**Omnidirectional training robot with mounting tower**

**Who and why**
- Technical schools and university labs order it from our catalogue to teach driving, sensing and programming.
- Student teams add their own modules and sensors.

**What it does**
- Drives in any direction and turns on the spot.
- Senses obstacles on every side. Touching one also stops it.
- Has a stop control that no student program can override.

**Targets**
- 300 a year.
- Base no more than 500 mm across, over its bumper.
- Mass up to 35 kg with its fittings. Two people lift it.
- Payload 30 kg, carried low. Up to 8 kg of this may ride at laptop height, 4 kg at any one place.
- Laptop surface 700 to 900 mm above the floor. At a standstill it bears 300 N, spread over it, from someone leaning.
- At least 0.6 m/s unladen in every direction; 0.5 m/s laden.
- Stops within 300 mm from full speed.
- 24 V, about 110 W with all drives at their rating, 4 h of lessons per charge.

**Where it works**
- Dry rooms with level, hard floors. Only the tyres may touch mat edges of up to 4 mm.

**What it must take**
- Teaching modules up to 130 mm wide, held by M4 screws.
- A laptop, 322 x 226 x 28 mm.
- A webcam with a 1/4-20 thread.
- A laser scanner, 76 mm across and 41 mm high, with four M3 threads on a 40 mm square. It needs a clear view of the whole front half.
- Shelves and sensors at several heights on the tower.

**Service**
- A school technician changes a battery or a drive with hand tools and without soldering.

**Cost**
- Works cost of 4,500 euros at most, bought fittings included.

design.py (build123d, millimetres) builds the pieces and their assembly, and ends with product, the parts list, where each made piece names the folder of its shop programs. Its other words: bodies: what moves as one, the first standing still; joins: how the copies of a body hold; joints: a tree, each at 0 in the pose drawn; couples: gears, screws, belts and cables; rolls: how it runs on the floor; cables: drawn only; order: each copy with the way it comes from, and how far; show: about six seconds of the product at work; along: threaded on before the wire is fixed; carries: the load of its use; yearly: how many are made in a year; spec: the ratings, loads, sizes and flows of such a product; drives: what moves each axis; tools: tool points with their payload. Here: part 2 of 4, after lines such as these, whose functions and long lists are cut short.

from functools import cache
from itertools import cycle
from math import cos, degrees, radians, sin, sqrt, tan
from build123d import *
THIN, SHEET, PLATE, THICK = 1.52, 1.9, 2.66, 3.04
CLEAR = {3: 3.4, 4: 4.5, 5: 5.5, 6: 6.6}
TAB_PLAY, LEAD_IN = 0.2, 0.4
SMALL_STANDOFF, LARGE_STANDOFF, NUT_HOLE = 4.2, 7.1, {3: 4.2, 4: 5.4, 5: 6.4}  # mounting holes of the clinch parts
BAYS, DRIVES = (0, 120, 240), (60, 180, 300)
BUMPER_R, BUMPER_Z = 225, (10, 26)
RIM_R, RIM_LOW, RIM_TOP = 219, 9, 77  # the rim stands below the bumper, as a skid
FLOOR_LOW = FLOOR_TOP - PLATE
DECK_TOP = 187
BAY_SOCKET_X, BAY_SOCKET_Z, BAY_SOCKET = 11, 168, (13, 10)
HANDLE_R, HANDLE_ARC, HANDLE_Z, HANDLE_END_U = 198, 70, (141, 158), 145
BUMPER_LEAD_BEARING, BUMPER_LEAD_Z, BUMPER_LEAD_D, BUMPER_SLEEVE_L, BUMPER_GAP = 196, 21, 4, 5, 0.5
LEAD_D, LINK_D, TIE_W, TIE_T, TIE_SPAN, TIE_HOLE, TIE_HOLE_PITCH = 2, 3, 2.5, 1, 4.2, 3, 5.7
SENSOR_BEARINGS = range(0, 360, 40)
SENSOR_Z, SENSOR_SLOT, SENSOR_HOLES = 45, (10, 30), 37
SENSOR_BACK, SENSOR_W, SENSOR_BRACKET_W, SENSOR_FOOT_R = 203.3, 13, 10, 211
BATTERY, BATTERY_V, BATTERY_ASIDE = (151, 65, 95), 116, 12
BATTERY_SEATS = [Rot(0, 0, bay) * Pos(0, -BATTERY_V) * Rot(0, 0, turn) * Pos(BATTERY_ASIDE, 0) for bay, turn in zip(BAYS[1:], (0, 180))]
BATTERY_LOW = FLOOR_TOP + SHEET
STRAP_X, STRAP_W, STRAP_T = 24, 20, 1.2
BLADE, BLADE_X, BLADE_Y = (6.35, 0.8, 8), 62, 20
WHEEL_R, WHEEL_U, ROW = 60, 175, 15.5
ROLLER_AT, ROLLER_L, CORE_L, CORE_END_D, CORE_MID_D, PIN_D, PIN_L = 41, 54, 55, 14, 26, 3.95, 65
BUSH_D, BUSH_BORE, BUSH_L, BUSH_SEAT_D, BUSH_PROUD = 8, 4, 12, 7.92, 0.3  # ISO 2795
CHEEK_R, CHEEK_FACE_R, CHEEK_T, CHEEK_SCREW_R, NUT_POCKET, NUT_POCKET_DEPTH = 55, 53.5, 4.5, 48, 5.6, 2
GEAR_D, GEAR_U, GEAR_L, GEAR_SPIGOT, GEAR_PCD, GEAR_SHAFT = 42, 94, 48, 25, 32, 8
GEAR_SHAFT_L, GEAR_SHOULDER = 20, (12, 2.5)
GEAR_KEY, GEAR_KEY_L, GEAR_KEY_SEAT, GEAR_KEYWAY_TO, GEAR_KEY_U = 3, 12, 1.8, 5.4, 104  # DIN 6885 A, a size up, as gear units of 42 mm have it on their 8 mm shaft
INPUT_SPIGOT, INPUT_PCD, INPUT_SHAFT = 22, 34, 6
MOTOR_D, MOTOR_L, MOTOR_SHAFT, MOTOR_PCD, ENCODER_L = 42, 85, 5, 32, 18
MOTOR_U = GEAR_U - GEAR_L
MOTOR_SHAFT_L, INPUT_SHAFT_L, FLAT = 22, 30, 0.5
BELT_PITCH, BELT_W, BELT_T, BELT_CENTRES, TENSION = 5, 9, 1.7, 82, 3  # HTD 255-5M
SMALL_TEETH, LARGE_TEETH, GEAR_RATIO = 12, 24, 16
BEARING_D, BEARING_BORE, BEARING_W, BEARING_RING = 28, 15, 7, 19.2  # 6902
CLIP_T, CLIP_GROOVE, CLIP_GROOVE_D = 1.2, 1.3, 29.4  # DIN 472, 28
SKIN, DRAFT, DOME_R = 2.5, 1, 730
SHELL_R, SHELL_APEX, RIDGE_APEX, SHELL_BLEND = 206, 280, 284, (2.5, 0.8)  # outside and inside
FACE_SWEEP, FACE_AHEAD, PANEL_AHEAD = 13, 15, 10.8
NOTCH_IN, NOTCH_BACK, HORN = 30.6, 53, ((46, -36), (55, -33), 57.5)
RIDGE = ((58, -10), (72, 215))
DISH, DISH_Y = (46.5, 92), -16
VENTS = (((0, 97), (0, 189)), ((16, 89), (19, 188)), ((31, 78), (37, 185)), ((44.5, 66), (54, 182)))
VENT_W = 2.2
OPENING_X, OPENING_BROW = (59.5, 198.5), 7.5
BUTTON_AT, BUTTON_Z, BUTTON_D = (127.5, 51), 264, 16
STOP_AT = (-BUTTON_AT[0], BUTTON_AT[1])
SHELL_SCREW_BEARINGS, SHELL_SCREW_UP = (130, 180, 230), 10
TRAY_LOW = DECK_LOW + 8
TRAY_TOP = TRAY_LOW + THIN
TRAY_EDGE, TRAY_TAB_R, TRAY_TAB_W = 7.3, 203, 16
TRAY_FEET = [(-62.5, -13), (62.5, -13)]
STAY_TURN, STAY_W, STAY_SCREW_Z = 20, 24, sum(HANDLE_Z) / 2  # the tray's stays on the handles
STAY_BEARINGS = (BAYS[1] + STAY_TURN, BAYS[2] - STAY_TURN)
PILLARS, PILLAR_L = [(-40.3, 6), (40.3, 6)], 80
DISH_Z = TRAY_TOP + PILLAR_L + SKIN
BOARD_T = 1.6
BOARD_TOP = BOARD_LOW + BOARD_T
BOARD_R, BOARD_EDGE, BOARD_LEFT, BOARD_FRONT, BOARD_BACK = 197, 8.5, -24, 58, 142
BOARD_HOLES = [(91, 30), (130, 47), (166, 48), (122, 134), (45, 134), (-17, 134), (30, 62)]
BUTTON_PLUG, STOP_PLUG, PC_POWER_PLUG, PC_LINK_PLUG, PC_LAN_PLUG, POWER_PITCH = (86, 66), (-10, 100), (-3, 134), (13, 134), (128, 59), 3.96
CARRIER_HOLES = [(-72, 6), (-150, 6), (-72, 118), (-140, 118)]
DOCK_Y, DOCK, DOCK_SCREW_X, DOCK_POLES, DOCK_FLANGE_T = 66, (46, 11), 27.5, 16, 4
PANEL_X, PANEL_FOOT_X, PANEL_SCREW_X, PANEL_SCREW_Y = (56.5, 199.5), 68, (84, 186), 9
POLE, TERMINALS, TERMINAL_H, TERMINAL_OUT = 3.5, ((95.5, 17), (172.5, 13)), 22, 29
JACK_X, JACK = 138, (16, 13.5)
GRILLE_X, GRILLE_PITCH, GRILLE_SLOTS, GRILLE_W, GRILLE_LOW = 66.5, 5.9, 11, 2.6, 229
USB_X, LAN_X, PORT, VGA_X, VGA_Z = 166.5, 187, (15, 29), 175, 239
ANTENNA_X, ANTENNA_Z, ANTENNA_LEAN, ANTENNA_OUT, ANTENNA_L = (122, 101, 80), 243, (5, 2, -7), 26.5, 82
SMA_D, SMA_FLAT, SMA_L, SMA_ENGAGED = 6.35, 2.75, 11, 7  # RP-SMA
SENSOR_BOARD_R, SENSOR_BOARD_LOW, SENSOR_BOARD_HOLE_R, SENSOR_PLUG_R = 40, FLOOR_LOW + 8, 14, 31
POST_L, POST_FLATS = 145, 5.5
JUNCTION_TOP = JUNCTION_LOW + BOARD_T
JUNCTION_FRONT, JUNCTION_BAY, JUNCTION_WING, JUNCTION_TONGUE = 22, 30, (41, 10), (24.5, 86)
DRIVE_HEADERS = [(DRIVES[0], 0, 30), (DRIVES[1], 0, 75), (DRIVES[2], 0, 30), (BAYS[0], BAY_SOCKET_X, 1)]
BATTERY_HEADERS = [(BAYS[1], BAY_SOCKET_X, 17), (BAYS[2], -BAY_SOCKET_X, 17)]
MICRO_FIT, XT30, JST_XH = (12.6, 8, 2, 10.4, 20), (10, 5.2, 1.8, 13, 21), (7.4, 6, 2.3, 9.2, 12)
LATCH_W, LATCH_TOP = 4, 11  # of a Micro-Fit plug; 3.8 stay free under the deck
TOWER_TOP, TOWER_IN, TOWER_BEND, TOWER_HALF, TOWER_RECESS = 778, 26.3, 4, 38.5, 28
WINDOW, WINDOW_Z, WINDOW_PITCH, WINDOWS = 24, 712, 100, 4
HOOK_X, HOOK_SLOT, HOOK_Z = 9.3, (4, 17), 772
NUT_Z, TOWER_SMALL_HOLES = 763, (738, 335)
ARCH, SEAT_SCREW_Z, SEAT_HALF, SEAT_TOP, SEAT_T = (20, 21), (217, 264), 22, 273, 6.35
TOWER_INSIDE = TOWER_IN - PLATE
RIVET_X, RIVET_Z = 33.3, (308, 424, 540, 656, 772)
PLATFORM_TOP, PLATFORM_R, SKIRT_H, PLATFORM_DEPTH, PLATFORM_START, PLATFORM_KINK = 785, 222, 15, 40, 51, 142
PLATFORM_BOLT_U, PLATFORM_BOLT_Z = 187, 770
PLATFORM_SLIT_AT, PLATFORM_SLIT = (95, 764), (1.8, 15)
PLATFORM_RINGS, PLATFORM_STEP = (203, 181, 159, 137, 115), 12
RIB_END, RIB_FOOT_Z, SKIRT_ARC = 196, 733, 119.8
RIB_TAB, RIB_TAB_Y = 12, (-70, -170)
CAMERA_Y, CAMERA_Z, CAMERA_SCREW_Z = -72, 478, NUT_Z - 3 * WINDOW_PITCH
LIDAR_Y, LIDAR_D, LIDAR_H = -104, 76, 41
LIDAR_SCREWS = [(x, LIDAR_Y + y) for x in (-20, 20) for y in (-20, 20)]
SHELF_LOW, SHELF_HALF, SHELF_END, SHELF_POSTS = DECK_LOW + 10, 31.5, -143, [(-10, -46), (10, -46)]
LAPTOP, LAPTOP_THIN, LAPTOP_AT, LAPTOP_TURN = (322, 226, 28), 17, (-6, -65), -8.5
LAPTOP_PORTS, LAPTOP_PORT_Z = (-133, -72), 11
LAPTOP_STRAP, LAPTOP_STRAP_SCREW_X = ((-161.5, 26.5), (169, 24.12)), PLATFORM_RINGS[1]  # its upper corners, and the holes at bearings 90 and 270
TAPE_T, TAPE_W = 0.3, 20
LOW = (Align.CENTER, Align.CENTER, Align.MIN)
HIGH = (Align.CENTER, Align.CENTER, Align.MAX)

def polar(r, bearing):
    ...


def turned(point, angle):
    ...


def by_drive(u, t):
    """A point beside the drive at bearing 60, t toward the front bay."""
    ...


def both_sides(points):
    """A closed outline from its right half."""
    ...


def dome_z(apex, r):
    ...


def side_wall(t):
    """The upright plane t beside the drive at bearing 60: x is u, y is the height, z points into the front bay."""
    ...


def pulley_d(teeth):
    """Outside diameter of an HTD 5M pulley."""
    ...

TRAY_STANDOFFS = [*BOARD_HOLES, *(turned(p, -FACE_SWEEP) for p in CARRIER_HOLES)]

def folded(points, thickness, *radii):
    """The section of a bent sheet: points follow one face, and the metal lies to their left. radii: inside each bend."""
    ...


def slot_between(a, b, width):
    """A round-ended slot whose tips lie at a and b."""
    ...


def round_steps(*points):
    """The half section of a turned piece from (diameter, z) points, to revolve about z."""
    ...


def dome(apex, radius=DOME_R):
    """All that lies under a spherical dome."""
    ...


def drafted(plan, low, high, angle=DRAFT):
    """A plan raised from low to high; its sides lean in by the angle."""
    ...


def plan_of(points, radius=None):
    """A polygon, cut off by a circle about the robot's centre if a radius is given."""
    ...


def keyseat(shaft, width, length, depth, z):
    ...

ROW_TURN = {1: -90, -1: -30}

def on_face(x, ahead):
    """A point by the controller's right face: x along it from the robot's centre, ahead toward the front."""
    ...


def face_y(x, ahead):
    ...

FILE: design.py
def by_tower(inradius, x=None, y=None):
    """A point on a line parallel to the tower's right rear face."""
    return (x, 2 * inradius - sqrt(3) * x) if y is None else ((2 * inradius - y) / sqrt(3), y)


def shell_body(outline, radius, inset):
    """A dome with a raised middle, over a plan with drafted sides. The top edges of both are blended."""
    (x0, y0), (x1, y1) = RIDGE
    block = drafted(plan_of(both_sides([*outline, (240, 240)]), radius), TRAY_TOP, 290)
    ridge = drafted(plan_of(both_sides([(x0 + 13 - inset, -50), (x0 + 13 - inset, y0), (x1 + 17 - inset, y1)])), 245, 290, 20) & dome(RIDGE_APEX - inset, DOME_R - inset)
    wings = dome(SHELL_APEX - inset, DOME_R - inset)
    with BuildPart() as solid:
        for top in (wings, ridge):
            with BuildPart() as level:
                add(top)
                add(block, mode=Mode.INTERSECT)
                fillet(level.faces().filter_by(GeomType.SPHERE).edges(), SHELL_BLEND[inset > 0])
    return solid.part


def dish(grow, low):
    """The shallow recess round the tower."""
    with BuildPart() as recess:
        for z, more in ((low, grow - 0.5), (low + 12, grow + 0.5)):
            with BuildSketch(Plane.XY.offset(z)), Locations((0, DISH_Y)):
                Ellipse(DISH[1] + more, DISH[0] + more, rotation=-90)
        loft(ruled=True)
    return recess.part


def button_seat(grow):
    """A bowl with a level floor for each of the two buttons."""
    with BuildPart() as bowl:
        with Locations((*BUTTON_AT, BUTTON_Z + 9)):
            Sphere(14 + grow)
        split(bisect_by=Plane.XY.offset(BUTTON_Z - grow))
        mirror(about=Plane.YZ)
    return bowl.part


@cache
def shell_skin():
    """The outside, with the recesses round the tower and for the buttons."""
    tip_in, tip_out, root = HORN
    outline = [by_tower(NOTCH_IN, y=NOTCH_BACK), by_tower(NOTCH_IN, x=tip_in[0]), tip_in, tip_out, (root, face_y(root, FACE_AHEAD)), on_face(240, FACE_AHEAD)]
    body, recess, seat = shell_body(outline, SHELL_R, 0), dish(0, DISH_Z), button_seat(0)
    with BuildPart() as skin:
        add(body)
        add(recess, mode=Mode.SUBTRACT)
        add(seat, mode=Mode.SUBTRACT)
    return skin.part


def shell_holes():
    with BuildPart() as holes:
        with BuildSketch(Plane.XY.offset(245)):
            for (x0, y0), (x1, y1) in VENTS:
                for side in {1, -1 if x0 else 1}:
                    slot_between((side * x0, y0), (side * x1, y1), VENT_W)
            with Locations(*PILLARS):
                Circle(CLEAR[3] / 2)
            with Locations(BUTTON_AT, STOP_AT):
                Circle(BUTTON_D / 2 + 0.1)
        extrude(amount=45)
    return holes.part


def brow(x0, x1, below):
    """An arc in a face of the controller that follows the dome."""
    return ThreePointArc(*[(x, dome_z(SHELL_APEX, sqrt(x**2 + FACE_AHEAD**2)) - below) for x in (x0, (x0 + x1) / 2, x1)])


@cache
def shell_room():
    """The hollow, with the two openings for the connector panels."""
    root, inner = HORN[2] - SKIN, FACE_AHEAD - SKIN
    outline = [by_tower(NOTCH_IN + SKIN, y=NOTCH_BACK + SKIN), by_tower(NOTCH_IN + SKIN, x=44), (38, -14), (38, -35), (HORN[1][0] - SKIN, HORN[1][1] + SKIN), (root, face_y(root, inner)), on_face(240, inner)]
    body, recess, seat = shell_body(outline, SHELL_R - SKIN, SKIN), dish(SKIN, DISH_Z - SKIN), button_seat(SKIN)
    x0, x1 = OPENING_X
    with BuildPart() as room:
        add(body)
        add(recess, mode=Mode.SUBTRACT)
        add(seat, mode=Mode.SUBTRACT)
        with BuildPart():
            with BuildSketch(Plane.XZ.rotated((0, 0, FACE_SWEEP)).offset(FACE_AHEAD - 6)):
                with BuildLine():
                    top = brow(x0 + 3, x1 - 2, OPENING_BROW)
                    Polyline(top @ 1, (x1, TRAY_TOP), (x0, TRAY_TOP), top @ 0)
                make_face()
            extrude(amount=9, dir=(*on_face(0, 1), 0))
            mirror(about=Plane.YZ)
    return room.part


def make_controller_shell():
    skin, room, holes = shell_skin(), shell_room(), shell_holes()
    with BuildPart() as shell:
        add(skin)
        add(room, mode=Mode.SUBTRACT)
        add(holes, mode=Mode.SUBTRACT)
        for bearing in SHELL_SCREW_BEARINGS:
            with Locations(Plane.XZ.rotated((0, 0, bearing)).offset(SHELL_R - 6)), Locations((0, TRAY_TOP + SHELL_SCREW_UP)):
                Cylinder(CLEAR[3] / 2, 8, align=LOW, mode=Mode.SUBTRACT)
    return shell.part


def make_controller_tray():
    """Two ears in front are screwed to the deck, and two stays behind to the handles, so that the robot may be lifted by the controller's edge."""
    tip_in, tip_out, _ = HORN
    ear_x = PANEL_FOOT_X - 1
    outline = [by_tower(NOTCH_IN, y=NOTCH_BACK), by_tower(NOTCH_IN, x=tip_in[0]), tip_in, tip_out, on_face(ear_x, 33), on_face(ear_x, TRAY_EDGE), on_face(240, TRAY_EDGE), (240, 240)]
    root = TRAY_TAB_R - 2 * THIN
    tab = folded([(root - 2, TRAY_LOW), (TRAY_TAB_R, TRAY_LOW), (TRAY_TAB_R, TRAY_TOP + SHELL_SCREW_UP + 6)], THIN)
    stay_root = HANDLE_R - THIN - 2
    stay = folded([(stay_root, TRAY_LOW), (HANDLE_R, TRAY_LOW), (HANDLE_R, HANDLE_Z[0])], THIN)
    with BuildPart() as tray:
        with BuildSketch(Plane.XY.offset(TRAY_LOW)):
            add(plan_of(both_sides(outline), SHELL_R - 0.4))
            with Locations(*[Rot(0, 0, b) * Pos(0, 2 - root) for b in SHELL_SCREW_BEARINGS]):
                Rectangle(TRAY_TAB_W + 4, 20, align=(Align.CENTER, Align.MAX), mode=Mode.SUBTRACT)
            with Locations(*[Rot(0, 0, b) * Pos(0, -stay_root) for b in STAY_BEARINGS]):
                Rectangle(STAY_W + 4, 20, align=(Align.CENTER, Align.MAX), mode=Mode.SUBTRACT)
            with Locations(*TRAY_FEET):
                Circle(CLEAR[5] / 2, mode=Mode.SUBTRACT)
            with Locations(*PILLARS):
                Circle(CLEAR[3] / 2, mode=Mode.SUBTRACT)
            with Locations(*TRAY_STANDOFFS):
                Circle(SMALL_STANDOFF / 2, mode=Mode.SUBTRACT)
            with Locations(*both_sides([on_face(x, -PANEL_SCREW_Y) for x in PANEL_SCREW_X])):
                Circle(NUT_HOLE[3] / 2, mode=Mode.SUBTRACT)
            with Locations((0, DOCK_Y)):
                RectangleRounded(DOCK[0] + 1, DOCK[1] + 1, 1, mode=Mode.SUBTRACT)
            with Locations((-100, 85), (100, 85)), GridLocations(9, 1, 5, 1):
                SlotOverall(44, 3, 90, mode=Mode.SUBTRACT)
        extrude(amount=THIN)
        for bearing in SHELL_SCREW_BEARINGS:
            extrude(Plane.YZ.rotated((0, 0, bearing + 180)) * tab, TRAY_TAB_W / 2, both=True)
            with Locations(Plane.XZ.rotated((0, 0, bearing)).offset(TRAY_TAB_R)), Locations((0, TRAY_TOP + SHELL_SCREW_UP)):
                Cylinder(NUT_HOLE[3] / 2, THIN, align=HIGH, mode=Mode.SUBTRACT)
        for bearing in STAY_BEARINGS:
            extrude(Plane.YZ.rotated((0, 0, bearing + 180)) * stay, STAY_W / 2, both=True)
            with Locations(Plane.XZ.rotated((0, 0, bearing)).offset(HANDLE_R)), Locations((0, STAY_SCREW_Z)):
                Cylinder(CLEAR[6] / 2, THIN, align=LOW, mode=Mode.SUBTRACT)  # wide, for the tolerance of the weldment
    return tray.part


def panel_blank():
    """A connector panel along +x, facing -y. Its foot is folded under the tray."""
    x0, x1 = PANEL_X
    under = TRAY_LOW - THIN
    with BuildPart() as blank:
        with BuildSketch(Plane.XZ.offset(PANEL_AHEAD)):
            with BuildLine():
                top = brow(x0, x1, SKIN + 2)
                Polyline(top @ 1, (x1, TRAY_TOP + 0.3), (x0, TRAY_TOP + 0.3), top @ 0)
            make_face()
        extrude(amount=THIN, dir=(0, 1, 0))
        extrude(Plane.YZ.offset(PANEL_FOOT_X) * folded([(-PANEL_AHEAD, TRAY_TOP + 2), (-PANEL_AHEAD, under), (PANEL_SCREW_Y + 6, under)], THIN), x1 - PANEL_FOOT_X)
        with Locations(*[(x, PANEL_SCREW_Y, under) for x in PANEL_SCREW_X]):
            Cylinder(CLEAR[3] / 2, THIN, align=LOW, mode=Mode.SUBTRACT)
    return blank.part


def terminal_w(poles):
    return poles * POLE + 1.5


def make_io_panel():
    blank = panel_blank()
    with BuildPart() as panel:
        add(blank)
        with BuildSketch(Plane.XZ.offset(PANEL_AHEAD)):
            for x, width, height in [*((x, terminal_w(poles), TERMINAL_H) for x, poles in TERMINALS), (JACK_X, *JACK)]:
                with Locations((x, BOARD_TOP + height / 2)):
                    Rectangle(width + 0.6, height + 0.6)
            for k in range(GRILLE_SLOTS):
                x = GRILLE_X + k * GRILLE_PITCH
                slot_between((x, GRILLE_LOW), (x, 264 - k / 2), GRILLE_W)
        extrude(amount=-THIN, mode=Mode.SUBTRACT)
    return panel.part


def sma_outline(play):
    """The thread of an antenna socket, with the flat that keeps it from turning."""
    with BuildSketch() as outline:
        Circle((SMA_D + play) / 2)
        with Locations((0, SMA_FLAT + play / 2)):
            Rectangle(SMA_D, SMA_D, align=(Align.CENTER, Align.MIN), mode=Mode.SUBTRACT)
    return outline.sketch


def make_pc_panel():
    blank, keyed = panel_blank(), sma_outline(TAB_PLAY)
    with BuildPart() as panel:
        add(mirror(blank, Plane.YZ, mode=Mode.PRIVATE))
        with BuildSketch(Plane.XZ.offset(PANEL_AHEAD)):
            with Locations(*[(-x, BOARD_TOP + PORT[1] / 2) for x in (USB_X, LAN_X)]):
                Rectangle(PORT[0] + 0.6, PORT[1] + 0.6)
            with Locations((-VGA_X, VGA_Z)):
                RectangleRounded(18, 9.4, 2)
                with GridLocations(25, 1, 2, 1):  # DE-15
                    Circle(CLEAR[3] / 2)
            with Locations(*[(-x, ANTENNA_Z) for x in ANTENNA_X]):
                add(keyed)
            slot_between((-62, 235), (-88, 235), 1.6)
        extrude(amount=-THIN, mode=Mode.SUBTRACT)
    return panel.part


def make_main_board():
    """Motor bridges, microcontroller and I/O"""
    outline = [(BOARD_LEFT, BOARD_BACK), (BOARD_LEFT, BOARD_FRONT), by_tower(44, y=BOARD_FRONT), on_face(61, -12), on_face(61, BOARD_EDGE), on_face(240, BOARD_EDGE), (240, BOARD_BACK)]
    with BuildPart() as board:
        with BuildSketch() as plan:
            add(plan_of(outline, BOARD_R))
            fillet(plan.vertices(), 2)
            with Locations(*BOARD_HOLES, *[on_face(JACK_X + x, 3.6) for x in (-5.7, 5.7)]):  # screws, and the pegs of the RJ45 socket
                Circle(1.6, mode=Mode.SUBTRACT)
            with Locations(PC_POWER_PLUG), GridLocations(POWER_PITCH, 1, 2, 1):
                Circle(0.85, mode=Mode.SUBTRACT)
        extrude(amount=BOARD_T)
    return board.part


def make_sensor_board():
    """Reads the distance sensors and the bumper, and carries the gyroscope"""
    with BuildPart() as board:
        with BuildSketch():
            Circle(SENSOR_BOARD_R)
            with Locations(*[polar(SENSOR_BOARD_HOLE_R, b) for b in BAYS]):
                Circle(1.6, mode=Mode.SUBTRACT)
        extrude(amount=BOARD_T)
    return board.part


def by_header(header, side=0, ahead=0):
    bearing, x, out = header
    return turned((x + side, -out - ahead), bearing)


def make_junction_board():
    """Carries the docking socket and a keyed header for every lead of the chassis"""
    (u, t), (half, back) = JUNCTION_WING, JUNCTION_TONGUE
    outline = [(20, -JUNCTION_FRONT), by_drive(u, t), by_drive(u, -t), (half, 2 * JUNCTION_BAY - sqrt(3) * half), (half, back)]
    with BuildPart() as board:
        with BuildSketch() as plan:
            add(plan_of(both_sides(outline)))
            fillet(plan.vertices(), 2)
            with Locations(*[polar(SENSOR_BOARD_HOLE_R, b) for b in BAYS]):
                Circle(1.6, mode=Mode.SUBTRACT)
            with Locations(*[by_header(header, ahead=5.82) for header in DRIVE_HEADERS]):  # pegs of the Micro-Fit headers
                Circle(1.5, mode=Mode.SUBTRACT)
            with Locations(*[by_header(header, side) for header in BATTERY_HEADERS for side in (-2.5, 2.5)]):  # pins of the XT30 headers
                Circle(0.95, mode=Mode.SUBTRACT)
        extrude(amount=BOARD_T)
    return board.part


# Tower and platforms

NUT_HEIGHTS = [NUT_Z - k * WINDOW_PITCH for k in range(WINDOWS + 1)]


def make_tower_plate():
    with BuildPart() as plate:
        with BuildSketch(Plane.XZ.offset(TOWER_IN)):
            with Locations((0, DECK_TOP)):
                Rectangle(2 * TOWER_HALF, TOWER_TOP - DECK_TOP, align=(Align.CENTER, Align.MIN))
                RectangleRounded(ARCH[0], 2 * ARCH[1], 4, mode=Mode.SUBTRACT)
            with Locations(*[(0, WINDOW_Z - k * WINDOW_PITCH) for k in range(WINDOWS)]):
                RectangleRounded(WINDOW, WINDOW, 2, mode=Mode.SUBTRACT)
            with Locations(*[(x, HOOK_Z - k * WINDOW_PITCH) for x in (-HOOK_X, HOOK_X) for k in range(WINDOWS + 1)]):
                RectangleRounded(*HOOK_SLOT, 0.8, align=(Align.CENTER, Align.MIN), mode=Mode.SUBTRACT)
            with Locations(*[(0, z) for z in NUT_HEIGHTS]):
                Circle(NUT_HOLE[5] / 2, mode=Mode.SUBTRACT)
            with Locations(*[(0, z) for z in TOWER_SMALL_HOLES]):
                Circle(CLEAR[4] / 2, mode=Mode.SUBTRACT)
            with Locations(*[(0, z) for z in SEAT_SCREW_Z]):
                Circle(CLEAR[5] / 2, mode=Mode.SUBTRACT)
            with Locations(*[(x, z) for x in (-RIVET_X, RIVET_X) for z in RIVET_Z]):
                Circle(1.55, mode=Mode.SUBTRACT)
        extrude(amount=-PLATE)
    return plate.part


def make_tower_corner():
    """Wraps the edges of two tower plates; built at bearing 60."""
    outside = TOWER_IN + SHEET
    start = (TOWER_RECESS, -outside)
    with BuildPart() as corner:
        section = folded([start, polar(2 * outside, 60), turned((-TOWER_RECESS, -outside), 120)], SHEET, TOWER_BEND)
        extrude(Plane.XY.offset(DECK_TOP) * section, TOWER_TOP - DECK_TOP)
        for bay, x in ((0, RIVET_X), (120, -RIVET_X)):
            with Locations(Plane.XZ.rotated((0, 0, bay)).offset(TOWER_IN)), Locations(*[(x, z) for z in RIVET_Z]):
                Cylinder(1.55, SHEET, align=LOW, mode=Mode.SUBTRACT)
    return corner.part


def make_platform_top():
    """A third of a circle with a tab for the screw into the tower. Top and sides stay clear of the tower's corners, so that it hooks on at every level."""
    radius, bend = PLATFORM_R - THIN, 2 * THIN
    end = sqrt(radius**2 - bend**2)
    inner = -TOWER_IN - bend
    low = PLATFORM_TOP - PLATFORM_DEPTH
    side = folded([(0, low), (0, PLATFORM_TOP), (-bend - 1, PLATFORM_TOP)], THIN)
    with BuildPart() as top:
        extrude(Plane.XZ.rotated((0, 0, 60)).offset(PLATFORM_START) * side, end - 0.1 - PLATFORM_START)
        with BuildSketch(side_wall(0)):
            Polygon((PLATFORM_KINK, low), (end, low), (end, PLATFORM_TOP - SKIRT_H), align=None)
            with Locations((PLATFORM_BOLT_U, PLATFORM_BOLT_Z)):
                Circle(CLEAR[5] / 2)
            with Locations(PLATFORM_SLIT_AT):
                Rectangle(*PLATFORM_SLIT)
        extrude(amount=THIN, mode=Mode.SUBTRACT)
        mirror(about=Plane.YZ)
        with BuildSketch(Plane.XY.offset(PLATFORM_TOP)):
            add(plan_of(both_sides([((2 * PLATFORM_START + inner) / sqrt(3), inner), by_drive(PLATFORM_START, bend), by_drive(300, bend), (100, -300)]), radius))
            for k, r in enumerate(PLATFORM_RINGS):
                count = 9 + k % 2
                with Locations(*[polar(r, PLATFORM_STEP * (n - (count - 1) / 2)) for n in range(count)]):
                    Circle(CLEAR[4] / 2, mode=Mode.SUBTRACT)
            with Locations(*[(x, y) for x in (-HOOK_X, HOOK_X) for y in RIB_TAB_Y]):
                Rectangle(PLATE + TAB_PLAY, RIB_TAB + TAB_PLAY, mode=Mode.SUBTRACT)
        extrude(amount=-THIN)
        extrude(Plane.YZ * folded([(-TOWER_IN, NUT_Z - 9), (-TOWER_IN, PLATFORM_TOP), (inner - 1, PLATFORM_TOP)], THIN), 7, both=True)
        with Locations(Plane.XZ.offset(TOWER_IN)), Locations((0, NUT_Z)):
            Cylinder(CLEAR[5] / 2, THIN, align=LOW, mode=Mode.SUBTRACT)
    return top.part


def make_platform_skirt():
    with BuildPart() as skirt:
        with BuildSketch(Plane.XZ.rotated((0, 0, -90 - SKIRT_ARC / 2))):
            with Locations((PLATFORM_R, PLATFORM_TOP)):
                Rectangle(THIN, SKIRT_H, align=Align.MAX)
        revolve(revolution_arc=SKIRT_ARC)
    return skirt.part


def make_platform_rib():
    """Carries the platform: it hooks into a slot of the tower, and its foot bears on the face below. Two tabs locate it in the top"""
    top, low, behind = PLATFORM_TOP - THIN, RIB_FOOT_Z, TAB_PLAY - TOWER_INSIDE
    with BuildPart() as rib:
        with BuildSketch(Plane.YZ):
            Polygon((-RIB_END, top), (-RIB_END, top - 8), (-90, top - 30), (-40, low), (-TOWER_IN, low), (-TOWER_IN, HOOK_Z), (behind, HOOK_Z), (behind, HOOK_Z - 3.5), (behind + 1.5, HOOK_Z - 5),
                    (behind + 7, HOOK_Z - 5), (behind + 7, top), align=None)
            with Locations(*[(y, top) for y in RIB_TAB_Y]):
                Rectangle(RIB_TAB, 2 * THIN - TAB_PLAY)
        extrude(amount=PLATE / 2, both=True)
    return rib.part


def make_camera_bracket():
    with BuildPart() as bracket:
        extrude(Plane.YZ * folded([(-TOWER_IN, CAMERA_SCREW_Z - 10), (-TOWER_IN, CAMERA_Z), (CAMERA_Y - 12, CAMERA_Z)], PLATE), 24, both=True)
        fillet(bracket.edges().filter_by(Axis.Z).group_by(Axis.Y)[0], 4)
        with Locations(Plane.XZ.offset(TOWER_IN)), Locations((0, CAMERA_SCREW_Z)):
            Cylinder(CLEAR[5] / 2, PLATE, align=LOW, mode=Mode.SUBTRACT)
        with Locations((0, CAMERA_Y, CAMERA_Z)):
            Cylinder(3.4, PLATE, align=HIGH, mode=Mode.SUBTRACT)  # 1/4-20 tripod screw
    return bracket.part


def make_lidar_shelf():
    with BuildPart() as shelf:
        with BuildSketch(Plane.XY.offset(SHELF_LOW)) as outline:
            add(plan_of(both_sides([(22, -38), (22, -58), (SHELF_HALF, -76), (SHELF_HALF, SHELF_END)])))
            fillet(outline.vertices(), 2)
            with Locations(*SHELF_POSTS):
                Circle(CLEAR[4] / 2, mode=Mode.SUBTRACT)
            with Locations(*LIDAR_SCREWS):
                Circle(CLEAR[3] / 2, mode=Mode.SUBTRACT)
        extrude(amount=THICK)
    return shelf.part


# Standard parts

KEY_SIZE = {3: 2, 4: 2.5, 5: 3, 6: 4}


@cache
def button_screw(d, length):
    """ISO 7380"""
    head_r, head_h = 0.95 * d if d < 6 else 5.25, 0.55 * d
    with BuildPart() as screw:
        with BuildSketch(Plane.XZ):
            with BuildLine():
                Polyline((0.39 * d, head_h), (0, head_h), (0, -length), (0.38 * d, -length), (d / 2, 0.12 * d - length), (d / 2, 0), (head_r, 0), (head_r, 0.08 * d))
                RadiusArc((head_r, 0.08 * d), (0.39 * d, head_h), -1.1 * d)
            make_face()
        revolve()
        with BuildSketch(Plane.XY.offset(head_h)):
            RegularPolygon(KEY_SIZE[d] / 2, 6, major_radius=False)
        extrude(amount=-0.33 * d, mode=Mode.SUBTRACT)
    return screw.part


@cache
def cap_screw(d, length):
    """ISO 4762"""
    head = 1.5 * d + 1
    with BuildPart() as screw:
        revolve(round_steps((0, -length), (0.76 * d, -length), (d, 0.12 * d - length), (d, 0), (head, 0), (head, 0.9 * d), (0.9 * head, d), (0, d)))
        with BuildSketch(Plane.XY.offset(d)):
            RegularPolygon(KEY_SIZE[d + 1] / 2, 6, major_radius=False)
        extrude(amount=-0.55 * d, mode=Mode.SUBTRACT)
    return screw.part

@cache
def set_screw(d, length):
    """ISO 4026"""
    with BuildPart() as screw:
        revolve(round_steps((0, -length), (0.76 * d, -length), (d, 0.12 * d - length), (d, 0), (0, 0)))
        with BuildSketch():
            RegularPolygon(d / 4, 6, major_radius=False)
        extrude(amount=-0.39 * length, mode=Mode.SUBTRACT)
    return screw.part


@cache
def hex_nut(d, flats, height):
    with BuildPart() as nut:
        with BuildSketch():
            RegularPolygon(flats / 2, 6, major_radius=False)
            Circle(d / 2, mode=Mode.SUBTRACT)
        extrude(amount=height)
    return nut.part


def lathed(*points):
    with BuildPart() as part:
        revolve(round_steps(*points))
    return part.part


def dowel(d, length):
    """A pin with chamfered ends, as ISO 2338"""
    return lathed((0, 0), (d - 0.8, 0), (d, 0.4), (d, length - 0.4), (d - 0.8, length), (0, length))


def bearing_ring(seat, race):
    """One ring of a 6902, with the corners of its seat broken."""
    edge = seat + (0.6 if race > seat else -0.6)
    return lathed((race, 0), (edge, 0), (seat, 0.3), (seat, BEARING_W - 0.3), (edge, BEARING_W), (race, BEARING_W))


@cache
def clinch_nut(d):
    body, height = {3: (6.3, 1.5), 4: (7.9, 2), 5: (8.7, 2)}[d]
    return lathed((d, -0.9), (NUT_HOLE[d], -0.9), (NUT_HOLE[d], 0), (body, 0), (body, height), (d, height))


def make_roller_bush():
    """z = 0 is the face toward the washer."""
    return lathed((BUSH_BORE, 0), (BUSH_D, 0), (BUSH_D, LEAD_IN - BUSH_L), (BUSH_D - LEAD_IN, -BUSH_L), (BUSH_BORE, -BUSH_L))


def make_cheek_nut():
    """ISO 10511, M3"""
    with BuildPart() as nut:
        add(hex_nut(3, 5.5, 2.4))
        revolve(round_steps((3, 2.4), (5.2, 2.4), (5.2, 3.4), (4.4, 4), (3, 4)))
    return nut.part


def make_rivet():
    grip = PLATE + SHEET
    with BuildPart() as rivet:
        with BuildSketch(Plane.XZ):
            with BuildLine():
                Polyline((2.6, 0), (1.5, 0), (1.5, -grip), (2.6, -grip))
                RadiusArc((2.6, -grip), (0, -grip - 1.8), 2.8)
                Line((0, -grip - 1.8), (0, 1.8))
                RadiusArc((0, 1.8), (2.6, 0), 2.8)
            make_face()
        revolve()
        with Locations((0, 0, 1.8)):
            Cylinder(0.9, 1, align=HIGH, mode=Mode.SUBTRACT)  # where the mandrel broke off
    return rivet.part


def make_circlip():
    with BuildPart() as clip:
        with BuildSketch():
            Circle(CLIP_GROOVE_D / 2)
            with Locations((0, -0.6)):
                Circle(12.2, mode=Mode.SUBTRACT)
            Rectangle(7, 20, align=(Align.CENTER, Align.MAX), mode=Mode.SUBTRACT)
        extrude(amount=CLIP_T)
    return clip.part


def parallel_key(width, length):
    """DIN 6885 A"""
    with BuildPart() as key:
        with BuildSketch(Plane.XZ):
            SlotOverall(length - 0.1, width - 0.02, 90)
        extrude(amount=-width)
    return key.part


# Bought units of the drive


def flatted_shaft(d, start, end, flat_from, flat_to):
    with BuildPart() as shaft:
        with Locations((0, 0, start)):
            Cylinder(d / 2 - 0.01, end - start, align=LOW)
        with Locations((0, d / 2 - FLAT, flat_from)):
            Box(d, 1, flat_to - flat_from, align=(Align.CENTER, Align.MIN, Align.MIN), mode=Mode.SUBTRACT)
    return shaft.part


def make_motor():
    """z = 0 is the mounting face. The plug for the brushes sits on top."""
    bore = MOTOR_SHAFT + 0.04
    with BuildPart() as motor:
        revolve(round_steps((bore, -2), (INPUT_SPIGOT - 0.03, -2), (INPUT_SPIGOT - 0.03, 0), (MOTOR_D, 0), (MOTOR_D, MOTOR_L), (bore, MOTOR_L), (bore, MOTOR_L - 8), (27, MOTOR_L - 8), (27, 10), (bore, 10)))
        with GridLocations(MOTOR_PCD, 1, 2, 1):
            Cylinder(1.5, 7, align=LOW, mode=Mode.SUBTRACT)
        with Locations((5, MOTOR_D / 2 + 3, MOTOR_L - 9)):
            Box(8, 12, 10)
    return motor.part


def make_motor_rotor():
    shaft = flatted_shaft(MOTOR_SHAFT, -MOTOR_SHAFT_L, MOTOR_L + 11, -MOTOR_SHAFT_L, -4)
    with BuildPart() as rotor:
        add(shaft)
        revolve(round_steps((0, 10.3), (9, 10.3), (9, 16), (26, 16), (26, 58), (13, 60), (13, MOTOR_L - 8.3), (0, MOTOR_L - 8.3)))
    return rotor.part


def make_encoder():
    with BuildPart() as encoder:
        revolve(round_steps((28, 0), (MOTOR_D - 2, 0), (MOTOR_D - 2, ENCODER_L - 2), (MOTOR_D - 6, ENCODER_L), (0, ENCODER_L), (0, 13), (28, 13)))
        with Locations((-5, MOTOR_D / 2 + 2, 8)):
            Box(9, 14, 10)
    return encoder.part


def make_gear_housing():
    """z = 0 is the input face."""
    inlet, outlet = INPUT_SHAFT + 0.04, GEAR_SHOULDER[0] + 0.04
    with BuildPart() as gear:
        revolve(round_steps((inlet, -2), (INPUT_SPIGOT - 0.03, -2), (INPUT_SPIGOT - 0.03, 0), (GEAR_D, 0), (GEAR_D, GEAR_L), (GEAR_SPIGOT - 0.03, GEAR_L), (GEAR_SPIGOT - 0.03, GEAR_L + 2),
                            (outlet, GEAR_L + 2), (outlet, GEAR_L - 12), (33, GEAR_L - 12), (33, 11), (inlet, 11)))
        with PolarLocations(INPUT_PCD / 2, 4, 45):
            Cylinder(1.5, 7, align=LOW, mode=Mode.SUBTRACT)
        with Locations((0, 0, GEAR_L)), PolarLocations(GEAR_PCD / 2, 4):
            Cylinder(2, 9, align=HIGH, mode=Mode.SUBTRACT)
    return gear.part


def make_gear_input():
    shaft = flatted_shaft(INPUT_SHAFT, -INPUT_SHAFT_L, 12, -INPUT_SHAFT_L, -12)
    with BuildPart() as stage:
        add(shaft)
        revolve(round_steps((0, 11.3), (31, 11.3), (31, 23), (0, 23)))
    return stage.part


def make_gear_output():
    (journal, out), d, end = GEAR_SHOULDER, GEAR_SHAFT - 0.02, GEAR_L + GEAR_SHAFT_L
    with BuildPart() as carrier:
        revolve(round_steps((0, 23.5), (31, 23.5), (31, GEAR_L - 12.3), (journal, GEAR_L - 12.3), (journal, GEAR_L + out), (d, GEAR_L + out), (d, end - LEAD_IN), (d - 2 * LEAD_IN, end), (0, end)))
        keyseat(GEAR_SHAFT, GEAR_KEY, GEAR_KEY_L, GEAR_KEY_SEAT, GEAR_KEY_U - MOTOR_U)
    return carrier.part


def make_belt():
    large, small = pulley_d(LARGE_TEETH) / 2, pulley_d(SMALL_TEETH) / 2
    lean = (large - small) / BELT_CENTRES
    with BuildPart() as belt:
        for more, mode in ((BELT_T, Mode.ADD), (0, Mode.SUBTRACT)):
            a, b = [(r * sqrt(1 - lean**2), y + r * lean) for r, y in ((large + more, 0), (small + more, BELT_CENTRES))]
            with BuildSketch():
                with BuildLine():
                    ThreePointArc((-a[0], a[1]), (0, -large - more), a)
                    Line(a, b)
                    ThreePointArc(b, (0, BELT_CENTRES + small + more), (-b[0], b[1]))
                    Line((-b[0], b[1]), (-a[0], a[1]))
                make_face()
            extrude(amount=BELT_W, mode=mode)
    return belt.part


# Bought units of the chassis


def make_bumper():
    """A hollow rubber profile; two conductors inside meet when it is pressed. Its lead leaves by a rubber sleeve that lines the hole in the rim."""
    low, high = BUMPER_Z
    with BuildPart() as bumper:
        with BuildSketch(Plane.YZ) as section:
            with Locations((RIM_R, low)):
                Rectangle(BUMPER_R - RIM_R, high - low, align=Align.MIN)
            fillet(section.vertices().group_by(Axis.X)[-1], 5)
            with Locations((RIM_R + 2.9, (low + high) / 2)):
                SlotOverall(9, 3, 90, mode=Mode.SUBTRACT)
        revolve(revolution_arc=360 - BUMPER_GAP)
        with Locations(Plane.XZ.rotated((0, 0, BUMPER_LEAD_BEARING - BUMPER_GAP / 2)).offset(RIM_R + 1)), Locations((0, BUMPER_LEAD_Z)):
            Cylinder(BUMPER_LEAD_D / 2, BUMPER_SLEEVE_L + 1, align=HIGH)
    return bumper.part


def make_distance_sensor():
    """z = 0 is its back; it looks along +z."""
    with BuildPart() as sensor:
        with BuildSketch():
            SlotOverall(SENSOR_HOLES + 7.5, 7.5, 90)
            with GridLocations(1, SENSOR_HOLES, 1, 2):
                Circle(1.6, mode=Mode.SUBTRACT)
        extrude(amount=1.5)
        Box(SENSOR_W, 29.5, 6.3, align=LOW)
        Box(8.4, 29.5, 13.5, align=LOW)
        with Locations((SENSOR_W / 2 + 2.5, 0)):
            Box(6, 10, 6, align=LOW)
        with Locations((0, -10, 13.5), (0, 9, 13.5)):
            Cylinder(3, 0.8, align=HIGH, mode=Mode.SUBTRACT)
    return sensor.part


def make_battery():
    with BuildPart() as battery:
        with BuildSketch():
            RectangleRounded(*BATTERY[:2], 3)
        extrude(amount=BATTERY[2])
        with Locations((BLADE_X, 0, BATTERY[2])), GridLocations(1, 2 * BLADE_Y, 1, 2):
            Box(*BLADE, align=LOW)
    return battery.part


PLUG_GRIP, RECEPTACLE, FUSE_HOLDER = 0.04, (9, 5, 16), (20, 11, 24)


def on_blade(size):
    """An insulated body whose receptacle grips a 6.3 blade"""
    with BuildPart() as body:
        Box(*size, align=LOW)
        fillet(body.edges().filter_by(Axis.Z), 1.5)
        Box(BLADE[0], BLADE[1] - PLUG_GRIP, BLADE[2] + 1, align=LOW, mode=Mode.SUBTRACT)
    return body.part


def make_battery_strap():
    """Round the battery and through two slots of the floor plate"""
    low, high, half = FLOOR_LOW, BATTERY_LOW + BATTERY[0], BATTERY[1] / 2
    with BuildPart() as strap:
        with BuildSketch(Plane.YZ), Locations((0, (low + high) / 2)):
            RectangleRounded(2 * (half + STRAP_T), high - low + 2 * STRAP_T, STRAP_T)
            Rectangle(2 * half, high - low, mode=Mode.SUBTRACT)
        extrude(amount=STRAP_W / 2, both=True)
    return strap.part


def cable_tie(width, height):
    """Closed round a bundle of that size, which stands on z = 0 and runs along y."""
    with BuildPart() as tie:
        with BuildSketch(Plane.XZ), Locations((0, height / 2)):
            RectangleRounded(width + 2 * TIE_T, height + 2 * TIE_T, 0.7 + TIE_T)
            RectangleRounded(width, height, 0.7, mode=Mode.SUBTRACT)
        extrude(amount=TIE_W / 2, both=True)
        with Locations((0, 0, height + TIE_T / 2)):
            Box(4, 4.5, 3, align=LOW)
            Box(TIE_T, TIE_W, 3, align=LOW, mode=Mode.SUBTRACT)
    return tie.part


def make_charge_socket():
    return lathed((0, -13), (6.5, -13), (6.5, -8), (8, -8), (8, 0), (10, 0), (10, 2), (5.7, 2), (5.7, -7), (2, -7), (2, 0), (0, 0))


def snap_frame(depth, pocket, pocket_depth):
    """A part that snaps into a cut-out at the top of a bay's back wall."""
    w, h = BAY_SOCKET
    with BuildPart() as part:
        with BuildSketch():
            RectangleRounded(w, h, 1)
        extrude(amount=-depth)
        Box(w + 3, h + 3, 1.5, align=LOW)
        with Locations((0, 0, -SHEET)):
            Box(w + 0.8, 4, 1.2, align=HIGH)
        with Locations((0, 0, 1.5)):
            Box(*pocket, pocket_depth, align=HIGH, mode=Mode.SUBTRACT)
    return part.part


def make_bay_socket():
    return snap_frame(12, (9.5, 6.5), 9)


def make_grommet():
    return snap_frame(SHEET + 1.2, (10.5, 7.5), 6)


def make_edge_grommet():
    """A U profile on the top edge of the tower's front plate, under the network lead"""
    with BuildPart() as strip:
        with BuildSketch(Plane.YZ) as section:
            with Locations((0, 1)):
                Rectangle(PLATE + 2, 6, align=(Align.CENTER, Align.MAX))
            fillet(section.vertices().group_by(Axis.Y)[-1], 1)
            Rectangle(PLATE - 0.1, 6, align=(Align.CENTER, Align.MAX), mode=Mode.SUBTRACT)
        extrude(amount=25, both=True)
    return strip.part


def make_docking_socket():
    """Stands on the junction board; z = 0 is the deck's top. Its flange is screwed up against the deck, set to a gauge on the controller's two front standoffs."""
    with BuildPart() as socket:
        with BuildSketch(Plane.XY.offset(JUNCTION_TOP - DECK_TOP)):
            RectangleRounded(*DOCK, 1)
        extrude(amount=DECK_TOP + 7 - JUNCTION_TOP)
        chamfer(socket.edges().group_by(Axis.Z)[-1], 0.8)
        with BuildSketch(Plane.XY.offset(-PLATE)):
            RectangleRounded(2 * DOCK_SCREW_X + 7, DOCK[1], 2)
            with GridLocations(2 * DOCK_SCREW_X, 1, 2, 1):
                Circle(1.5, mode=Mode.SUBTRACT)
        extrude(amount=-DOCK_FLANGE_T)
        with Locations((0, 0, 7)):
            Box(DOCK[0] - 4, DOCK[1] - 4, 7, align=HIGH, mode=Mode.SUBTRACT)
    return socket.part


def make_junction_post():
    with BuildPart() as post:
        with BuildSketch():
            RegularPolygon(POST_FLATS / 2, 6, major_radius=False)
        extrude(amount=POST_L)
        Cylinder(1.5, 6, align=HIGH)
        with Locations((0, 0, POST_L)):
            Cylinder(1.5, 8, align=HIGH, mode=Mode.SUBTRACT)
    return post.part


def side_plug(width, height, back, mouth, end):
    """A keyed header that lies on the board and faces -y, with its plug in it."""
    with BuildPart() as plug:
        with Locations((0, back)):
            Box(width, back + mouth, height, align=(Align.CENTER, Align.MAX, Align.MIN))
        with Locations((0, 0, height / 2)):
            Box(width - 1.5, end, height - 1, align=(Align.CENTER, Align.MAX, Align.CENTER))
    return plug.part


def make_drive_plug():
    """The thumb latch rocks on top of the plug and hooks over the header."""
    _, height, _, mouth, end = MICRO_FIT
    body = side_plug(*MICRO_FIT)
    with BuildPart() as plug:
        add(body)
        with BuildSketch(Plane.YZ):
            Polygon((-end, LATCH_TOP), (-end, LATCH_TOP - 1), (-mouth - 4, height + 1), (-mouth - 4, height - 1), (-mouth - 2, height - 1), (-mouth - 2, height + 0.5), (5 - mouth, height + 0.5), (5 - mouth, height + 2), align=None)
        extrude(amount=LATCH_W / 2, both=True)
    return plug.part


def make_docking_plug():
    """Hangs under the board: z = 0 is the board's underside."""
    with BuildPart() as plug:
        Box(DOCK[0] - 2, DOCK[1] - 2, 3, align=HIGH)
        Box(DOCK[0] - 4.2, DOCK[1] - 4.2, 9.8, align=HIGH)
        chamfer(plug.edges().group_by(Axis.Z)[0], 0.8)
    return plug.part


@cache
def board_plug(poles, pitch=2):
    """An upright keyed header with its plug in it."""
    width = poles * pitch + 2
    with BuildPart() as plug:
        Box(width, 2.25 * pitch, 6, align=LOW)
        Box(width - 1, 1.7 * pitch, 8, align=LOW)
        with Locations((0, 1.1 * pitch, 3)):
            Box(2, 1, 4, align=LOW)
    return plug.part


# Bought units of the controller. Connectors stand on z = 0 and face -y.


TERMINAL_ROWS = 12


@cache
def terminal_buttons(poles):
    """The push buttons that open the spring clamps, drawn as one comb"""
    with BuildPart() as comb:
        with Locations(Plane.XZ.offset(TERMINAL_OUT)), Locations((0, 11.8, -2)):
            Box(poles * POLE, TERMINAL_ROWS + 3.6, 1, align=HIGH)
            with GridLocations(POLE, TERMINAL_ROWS, poles, 2):
                Box(2.7, 3.6, 5, align=LOW)
    return comb.part


def terminal_block(poles):
    buttons = terminal_buttons(poles)
    with BuildPart() as block:
        with Locations((0, -TERMINAL_OUT)):
            Box(terminal_w(poles), TERMINAL_OUT + 3, TERMINAL_H, align=(Align.CENTER, Align.MIN, Align.MIN))
        add(buttons, mode=Mode.SUBTRACT)
        with Locations(Plane.XZ.offset(TERMINAL_OUT)), Locations((0, 8.2)), GridLocations(POLE, TERMINAL_ROWS, poles, 2):
            Box(2.4, 2.4, 1.8, align=HIGH, mode=Mode.SUBTRACT)
    return block.part


def jack_mouth(z):
    """The opening of an RJ45 socket."""
    with Locations((0, -PANEL_AHEAD - 0.5, z)):
        Box(11.8, 14, 7, align=(Align.CENTER, Align.MIN, Align.CENTER), mode=Mode.SUBTRACT)


def usb_mouth(z):
    """The opening of a USB A socket."""
    with Locations((0, -PANEL_AHEAD - 0.5, z)):
        Box(12.4, 9, 4.8, align=(Align.CENTER, Align.MIN, Align.CENTER), mode=Mode.SUBTRACT)


def port_shell(width, height, depth):
    with Locations((0, -PANEL_AHEAD - 0.5)):
        Box(width, depth, height, align=(Align.CENTER, Align.MIN, Align.MIN))


def make_network_socket():
    with BuildPart() as socket:
        port_shell(*JACK, 19)
        jack_mouth(6)
        with Locations((0, -PANEL_AHEAD - 0.5, 9)):
            Box(5, 12, 2.5, align=(Align.CENTER, Align.MIN, Align.MIN), mode=Mode.SUBTRACT)
    return socket.part


def make_usb_stack():
    with BuildPart() as stack:
        port_shell(*PORT, 17)
        for k in range(4):
            usb_mouth(4 + 7 * k)
            with Locations((0, -PANEL_AHEAD + 0.3, 4.9 + 7 * k)):
                Box(10.6, 9, 1.6, align=(Align.CENTER, Align.MIN, Align.CENTER))
    return stack.part


LAN_Z, LAN_USB_Z = 22.5, 6


def make_lan_stack():
    with BuildPart() as stack:
        port_shell(*PORT, 20)
        jack_mouth(LAN_Z)
        usb_mouth(LAN_USB_Z)
        usb_mouth(LAN_USB_Z + 7.5)
    return stack.part


def make_video_socket():
    """DE-15; z = 0 is the panel's inner face and +z points out."""
    with BuildPart() as socket:
        Box(31, 12.5, 3, align=HIGH)
        Box(19, 11, 10, align=HIGH)
        with BuildSketch() as shell:
            Trapezoid(17, 8.4, 80, rotation=180)
            fillet(shell.vertices(), 2.2)
        extrude(amount=6.5)
        with Locations((0, 0, 6.5)), GridLocations(2.3, 2, 5, 3):
            Box(1.1, 1.1, 3, align=HIGH, mode=Mode.SUBTRACT)
        with GridLocations(25, 1, 2, 1):
            Cylinder(1.5, 3, align=HIGH, mode=Mode.SUBTRACT)
    return socket.part


def make_jack_post():
    with BuildPart() as post:
        add(hex_nut(2.4, 4.8, 4.8))
        Cylinder(1.5, 5, align=HIGH)
    return post.part


def make_pc_carrier():
    """In the frame of the left face, with its two expansion slots and the drive's socket"""
    with BuildPart() as carrier:
        with BuildSketch():
            add(plan_of([(-64, -BOARD_EDGE), (-196, -BOARD_EDGE), (-196, 22), (-150, 124), (-64, 124)]))
            with Locations(*CARRIER_HOLES):
                Circle(1.6, mode=Mode.SUBTRACT)
        extrude(amount=BOARD_T)
        with Locations((-95, 0, BOARD_T), (-125, 0, BOARD_T)):
            Box(25, 7.5, 11, align=LOW)
        with Locations((-90, 119, BOARD_T), (-105, 119, BOARD_T), (-120, 119, BOARD_T), (-150, 16, BOARD_T)):
            Box(11, 6, 8, align=LOW)
    return carrier.part


MODULE_AT, MODULE = (-111, 66), (84, 90, 7)


def make_pc_module():
    with BuildPart() as module:
        with Locations((0, 0, MODULE[2] - 2)):
            Box(*MODULE[:2], 2, align=LOW)
        with GridLocations(1, 70, 1, 2):
            Box(62, 6, MODULE[2] - 2, align=LOW)
    return module.part


SINK_H = 20


def make_heat_sink():
    with BuildPart() as sink:
        Box(72, 72, 4, align=LOW)
        with GridLocations(1, 5.9, 1, 13):
            Box(72, 1.2, SINK_H, align=LOW)
    return sink.part


def make_fan():
    with BuildPart() as fan:
        with BuildSketch():
            RectangleRounded(60, 60, 4)
            Circle(28.5, mode=Mode.SUBTRACT)
            Circle(12)
            with PolarLocations(20, 7):
                Rectangle(20, 2, rotation=25)
        extrude(amount=10)
    return fan.part


def make_solid_state_drive():
    with BuildPart() as drive:
        Box(22, 42, 4.5, align=LOW)
    return drive.part


def make_power_button():
    with BuildPart() as button:
        revolve(round_steps((0, -24), (12, -24), (12, -14), (BUTTON_D, -14), (BUTTON_D, 0), (18.5, 0), (18.5, 2), (16, 3.6), (13, 3.6), (13, 2.6), (12.2, 2.6), (12.2, 3.8), (0, 4.3)))
    return button.part


def make_stop_button():
    """Once struck, it stays down until it is turned."""
    return lathed((0, -28), (14, -28), (14, -14), (BUTTON_D, -14), (BUTTON_D, 0), (18.5, 0), (18.5, 2), (13, 2), (13, 12), (29, 12), (29, 18), (25, 22), (0, 22))


def make_antenna_socket():
    """RP-SMA bulkhead; z = 0 is the panel's inner face."""
    keyed = sma_outline(0)
    with BuildPart() as socket:
        revolve(round_steps((0, -9), (3.5, -9), (3.5, -2), (9, -2), (9, 0), (0, 0)))
        extrude(keyed, SMA_L)
    return socket.part


def make_antenna():
    """Screws on along z; the rod is folded up along y."""
    with BuildPart() as antenna:
        revolve(round_steps((SMA_D, 0), (10, 0), (10, 11), (8.6, 12), (8.6, ANTENNA_OUT), (0, ANTENNA_OUT), (0, SMA_ENGAGED), (SMA_D, SMA_ENGAGED)))
        with BuildSketch(Plane.XY.offset(ANTENNA_OUT)):
            with BuildLine():
                Polyline((3.6, ANTENNA_L - 3.6), (4.7, 12), (4.7, -4), (3.5, -5.5), (0, -5.5), (0, ANTENNA_L))
                RadiusArc((0, ANTENNA_L), (3.6, ANTENNA_L - 3.6), 3.6)
            make_face()
        revolve(axis=Axis((0, 0, ANTENNA_OUT), (0, 1, 0)))
    return antenna.part


PLUG_L = 32


def cable_plug(nose, grip):
    """The nose lies below z = 0, in the socket."""
    with BuildPart() as plug:
        Box(*nose, align=HIGH)
        with BuildSketch(Plane.XY.offset(0)):
            RectangleRounded(*grip, 2)
        extrude(amount=20)
        chamfer(plug.edges().group_by(Axis.Z)[-1], 1.2)
        with Locations((0, 0, 20)):
            Cone(3.6, 2.6, PLUG_L - 20, align=LOW)
    return plug.part


def make_network_plug():
    return cable_plug((11.8, 7 + PLUG_GRIP, 13), (14, 11))


def make_usb_plug():
    return cable_plug((12.4, 4.8 + PLUG_GRIP, 8), (16, 8))


# Fittings


def make_webcam():
    """With its clip folded under it; the origin is the tripod thread."""
    with BuildPart() as camera:
        with BuildSketch(Plane.XY.offset(12)) as plan:
            with BuildLine():
                ThreePointArc((-47, -19), (0, -25), (47, -19))
                Line((47, -19), (47, -9))
                ThreePointArc((47, -9), (0, 2), (-47, -9))
                Line((-47, -9), (-47, -19))
            make_face()
            fillet(plan.vertices(), 3)
        extrude(amount=28)
        with BuildSketch(Plane.XZ), Locations((0, 26)):
            RectangleRounded(93.6, 27.6, 7)
        extrude(amount=40, both=True, mode=Mode.INTERSECT)
        with BuildSketch(Plane.XZ.offset(15)), Locations((0, 26)):
            RectangleRounded(54, 24, 5)
        extrude(amount=13)
        with Locations(Plane.XZ.offset(28)), Locations((0, 26)):
            Cylinder(7.5, 0.6, align=HIGH, mode=Mode.SUBTRACT)
            Cylinder(3.5, 2, align=HIGH, mode=Mode.SUBTRACT)
            with Locations((20, 0)):
                Cylinder(1.5, 0.6, align=HIGH, mode=Mode.SUBTRACT)  # pilot light
        with Locations(Plane.XZ.offset(30)), Locations((-36, 26), (36, 26)), GridLocations(3, 1, 4, 1):
            Box(1, 14, 9.5, align=HIGH, mode=Mode.SUBTRACT)
        with BuildSketch(Plane.YZ):
            with Locations((2, 5)):
                RectangleRounded(50, 10, 3)
            with Locations((-10, 11)):
                Rectangle(16, 6)
        extrude(amount=21, both=True)
        Cylinder(6.35 / 2, 7, align=LOW, mode=Mode.SUBTRACT)
    return camera.part


def make_tripod_screw():
    with BuildPart() as screw:
        revolve(round_steps((0, -7.5), (5.4, -7.5), (6.35, -7), (6.35, 0), (11, 0), (11, 2), (8, 3.4), (0, 3.4)))
        with BuildSketch(Plane.XY.offset(3.4)):
            RegularPolygon(2, 6, major_radius=False)
        extrude(amount=-2.2, mode=Mode.SUBTRACT)
    return screw.part


LIDAR_BASE_H = 19


def make_lidar_base():
    with BuildPart() as base:
        revolve(round_steps((0, 0), (LIDAR_D - 4, 0), (LIDAR_D, 2), (LIDAR_D, LIDAR_BASE_H - 1), (LIDAR_D - 2, LIDAR_BASE_H), (20.1, LIDAR_BASE_H), (20.1, 9), (0, 9)))
        with Locations(*[(x, y - LIDAR_Y) for x, y in LIDAR_SCREWS]):
            Cylinder(1.5, 5, align=LOW, mode=Mode.SUBTRACT)
    return base.part


def make_lidar_head():
    start, head_d = LIDAR_BASE_H + 0.6, LIDAR_D - 4
    with BuildPart() as head:
        revolve(round_steps((0, 9.1), (20, 9.1), (20, start), (head_d, start), (head_d - 1, LIDAR_H), (0, LIDAR_H)))
        fillet(head.edges().filter_by(GeomType.CIRCLE).sort_by(Axis.Z)[-1], 5)
        with BuildSketch(Plane.XZ.rotated((0, 0, 32)).offset(20)), Locations((0, 30)):
            SlotOverall(54, 9)
        extrude(amount=20, mode=Mode.SUBTRACT)
    return head.part


def make_lidar_adapter():
    with BuildPart() as box:
        Box(26, 36, 15, align=LOW)
        fillet(box.edges().filter_by(Axis.Z), 3)
        chamfer(box.edges().group_by(Axis.Z)[-1], 1)
        with Locations((-9, 13, 15)):
            Cylinder(1.5, 0.6, align=LOW)  # pilot light
    return box.part


LAPTOP_FOOT, HINGE_X, HINGE_D, HINGE_SEAM = 1.5, (112, 141), 12, 0.7
LOCK_AT, LOCK_SWIVEL = (14, 15), Pos(0, 0, 15) * Rot(0, 0, -60) * Rot(90, 0, 0)


def make_laptop():
    """Shut, with its hinge toward the front. The origin lies under the middle of the hinge side."""
    width, depth, thick = LAPTOP
    with BuildPart() as laptop:
        with BuildSketch(Plane.YZ):
            Polygon((3, LAPTOP_FOOT), (depth - 12, LAPTOP_FOOT), (depth, 7), (depth, LAPTOP_THIN), (0, thick), (0, 5), align=None)
        extrude(amount=width / 2, both=True)
        with BuildSketch(), Locations((0, depth / 2)):
            RectangleRounded(width - 0.2, depth - 0.2, 9)
        extrude(amount=thick, mode=Mode.INTERSECT)
        chamfer(laptop.faces().sort_by(Axis.Z)[-1].edges(), 1.5)
        with BuildSketch(Plane.YZ):  # the gap under the lid
            Polygon((-1, thick - 7.3), (depth + 1, LAPTOP_THIN - 6.3), (depth + 1, LAPTOP_THIN - 5.5), (-1, thick - 6.5), align=None)
        gap = extrude(amount=width / 2, both=True, mode=Mode.PRIVATE)
        with BuildPart(mode=Mode.SUBTRACT):
            add(gap)
            with Locations((0, depth / 2)):
                Box(width - 8, depth - 8, thick, align=LOW, mode=Mode.SUBTRACT)
        with Locations((0, 4.5, thick - 4.5)):  # hinge cover
            Cylinder(HINGE_D / 2, 2 * HINGE_X[1], rotation=(0, 90, 0))
        with BuildSketch(Plane.YZ) as skin:  # seams on both sides of each hinge cap
            with Locations((-2, 0)):
                Rectangle(14, thick + 2, align=Align.MIN)
            Polygon((3.6, LAPTOP_FOOT + 1), (12, LAPTOP_FOOT + 1), (12, thick - 1.5), (1.5, thick - 1.5), (1, 5.5), align=None, mode=Mode.SUBTRACT)
        for x in (side * x for side in (-1, 1) for x in HINGE_X):
            extrude(Pos(x, 0) * skin.sketch, HINGE_SEAM / 2, both=True, mode=Mode.SUBTRACT)
        with Locations(Plane.XZ):
            with Locations((LAPTOP_PORTS[0], LAPTOP_PORT_Z)):
                Box(11.8, 7, 14, align=HIGH, mode=Mode.SUBTRACT)
            with Locations((LAPTOP_PORTS[1], LAPTOP_PORT_Z), (50, LAPTOP_PORT_Z), (72, LAPTOP_PORT_Z), (96, LAPTOP_PORT_Z)):
                Box(12.4, 4.8, 9, align=HIGH, mode=Mode.SUBTRACT)
            with Locations((124, LAPTOP_PORT_Z)):
                Cylinder(3.8, 9, align=HIGH, mode=Mode.SUBTRACT)
        with Locations((width / 2, *LOCK_AT)):  # security slot
            Box(10, 7, 3, mode=Mode.SUBTRACT)
        with Locations((-135, 35), (135, 35), (-100, 175), (100, 175)):
            Cylinder(7, LAPTOP_FOOT, align=LOW)
    return laptop.part


def make_laptop_strap():
    """Over the sloping lid, with a foot on each platform"""
    (left, high), (right, low) = LAPTOP_STRAP
    end = LAPTOP_STRAP_SCREW_X + 9
    with BuildPart() as strap:
        extrude(Plane.XZ * folded([(-end, 0), (left, 0), (left, high), (right, low), (right, 0), (end, 0)], STRAP_T, 1), STRAP_W / 2, both=True)
        with GridLocations(2 * LAPTOP_STRAP_SCREW_X, 1, 2, 1):
            Cylinder(CLEAR[4] / 2, STRAP_T, align=LOW, mode=Mode.SUBTRACT)
    return strap.part


def make_cable_lock():
    with BuildPart() as lock:
        revolve(round_steps((0, 0), (18, 0), (21, 1.5), (21, 12), (22.5, 12), (22.5, 19), (19, 22), (13, 22), (13, 21), (0, 21)))
        Box(7, 3 + PLUG_GRIP, 4.5, align=HIGH)
        with Locations(LOCK_SWIVEL):
            Cylinder(3.4, 14, align=LOW)
    return lock.part


def tape(left, right, hump, height):
    """A strip of cloth tape stuck across leads."""
    with BuildPart() as strip:
        extrude(Plane.XZ * folded([(left, 0), (hump[0] - 5, 0), (hump[0], height), (hump[1], height), (hump[1] + 9, 0), (right, 0)], TAPE_T, 1), TAPE_W / 2, both=True)
    return strip.part


def make_tower_tape():
    return tape(-27.5, 26, (-19, -3), 7.5)


def make_cover_tape():
    return tape(-24, 24, (-5, 3), 7.5)


# Where every copy stands

FLIP = Rot(180, 0, 0)
UPWARD = Rot(-90, 0, 0)


def facing(bearing):
    """x to the side, y up, z outward at that bearing."""
    return Rot(0, 0, bearing) * Plane.XZ.location


def spun(bearings):
    return [Rot(0, 0, b) for b in bearings]


def circle_of(radius, count, start=0):
    return [Rot(0, 0, start + 360 * k / count) * Pos(radius, 0) for k in range(count)]


def in_drives(*places):
    return [facing(drive) * place for drive in DRIVES for place in places]


def on_axle(u):
    return Pos(0, WHEEL_R, u)


def in_wheels(*places):
    return in_drives(*[on_axle(WHEEL_U) * place for place in places])


def under_floor(t, u):
    return Pos(t, FLOOR_LOW, u) * Rot(90, 0, 0)


def set_screw_at(z, u, shaft):
    return Pos(0, z + shaft / 2 - FLAT + 6, u) * UPWARD


ROWS = [Pos(0, 0, side * ROW) * Rot(0, 0, turn) for side, turn in ROW_TURN.items()]
OUTWARD_ROWS = [ROWS[0], ROWS[1] * FLIP]
ROLLERS = [row * at * Rot(90, 0, 0) for row in ROWS for at in circle_of(ROLLER_AT, 3)]
ROLLER_ENDS = [roller * flip for roller in ROLLERS for flip in (Pos(), FLIP)]
CHEEK_SCREWS = [row * at for row in OUTWARD_ROWS for at in circle_of(CHEEK_SCREW_R, 3, 60)]
SENSORS = [facing(b) * Pos(0, SENSOR_Z, SENSOR_BACK) * Rot(0, 0, 180 * (b % 120 == 40)) for b in SENSOR_BEARINGS]
SENSOR_PLUG_BEARINGS = [drive + turn for drive in DRIVES for turn in (-58, -34, 34)]
BATTERIES = [seat * Pos(BATTERY[2] / 2, 0, BATTERY_LOW + BATTERY[0] / 2) * Rot(0, -90, 0) for seat in BATTERY_SEATS]
PANEL_SCREWS = both_sides([on_face(x, -PANEL_SCREW_Y) for x in PANEL_SCREW_X])
RIGHT_FACE, LEFT_FACE = Rot(0, 0, FACE_SWEEP), Rot(0, 0, -FACE_SWEEP)
LONG_TERMINAL, SHORT_TERMINAL = [[RIGHT_FACE * Pos(x, 0, BOARD_TOP)] for x, _ in TERMINALS]
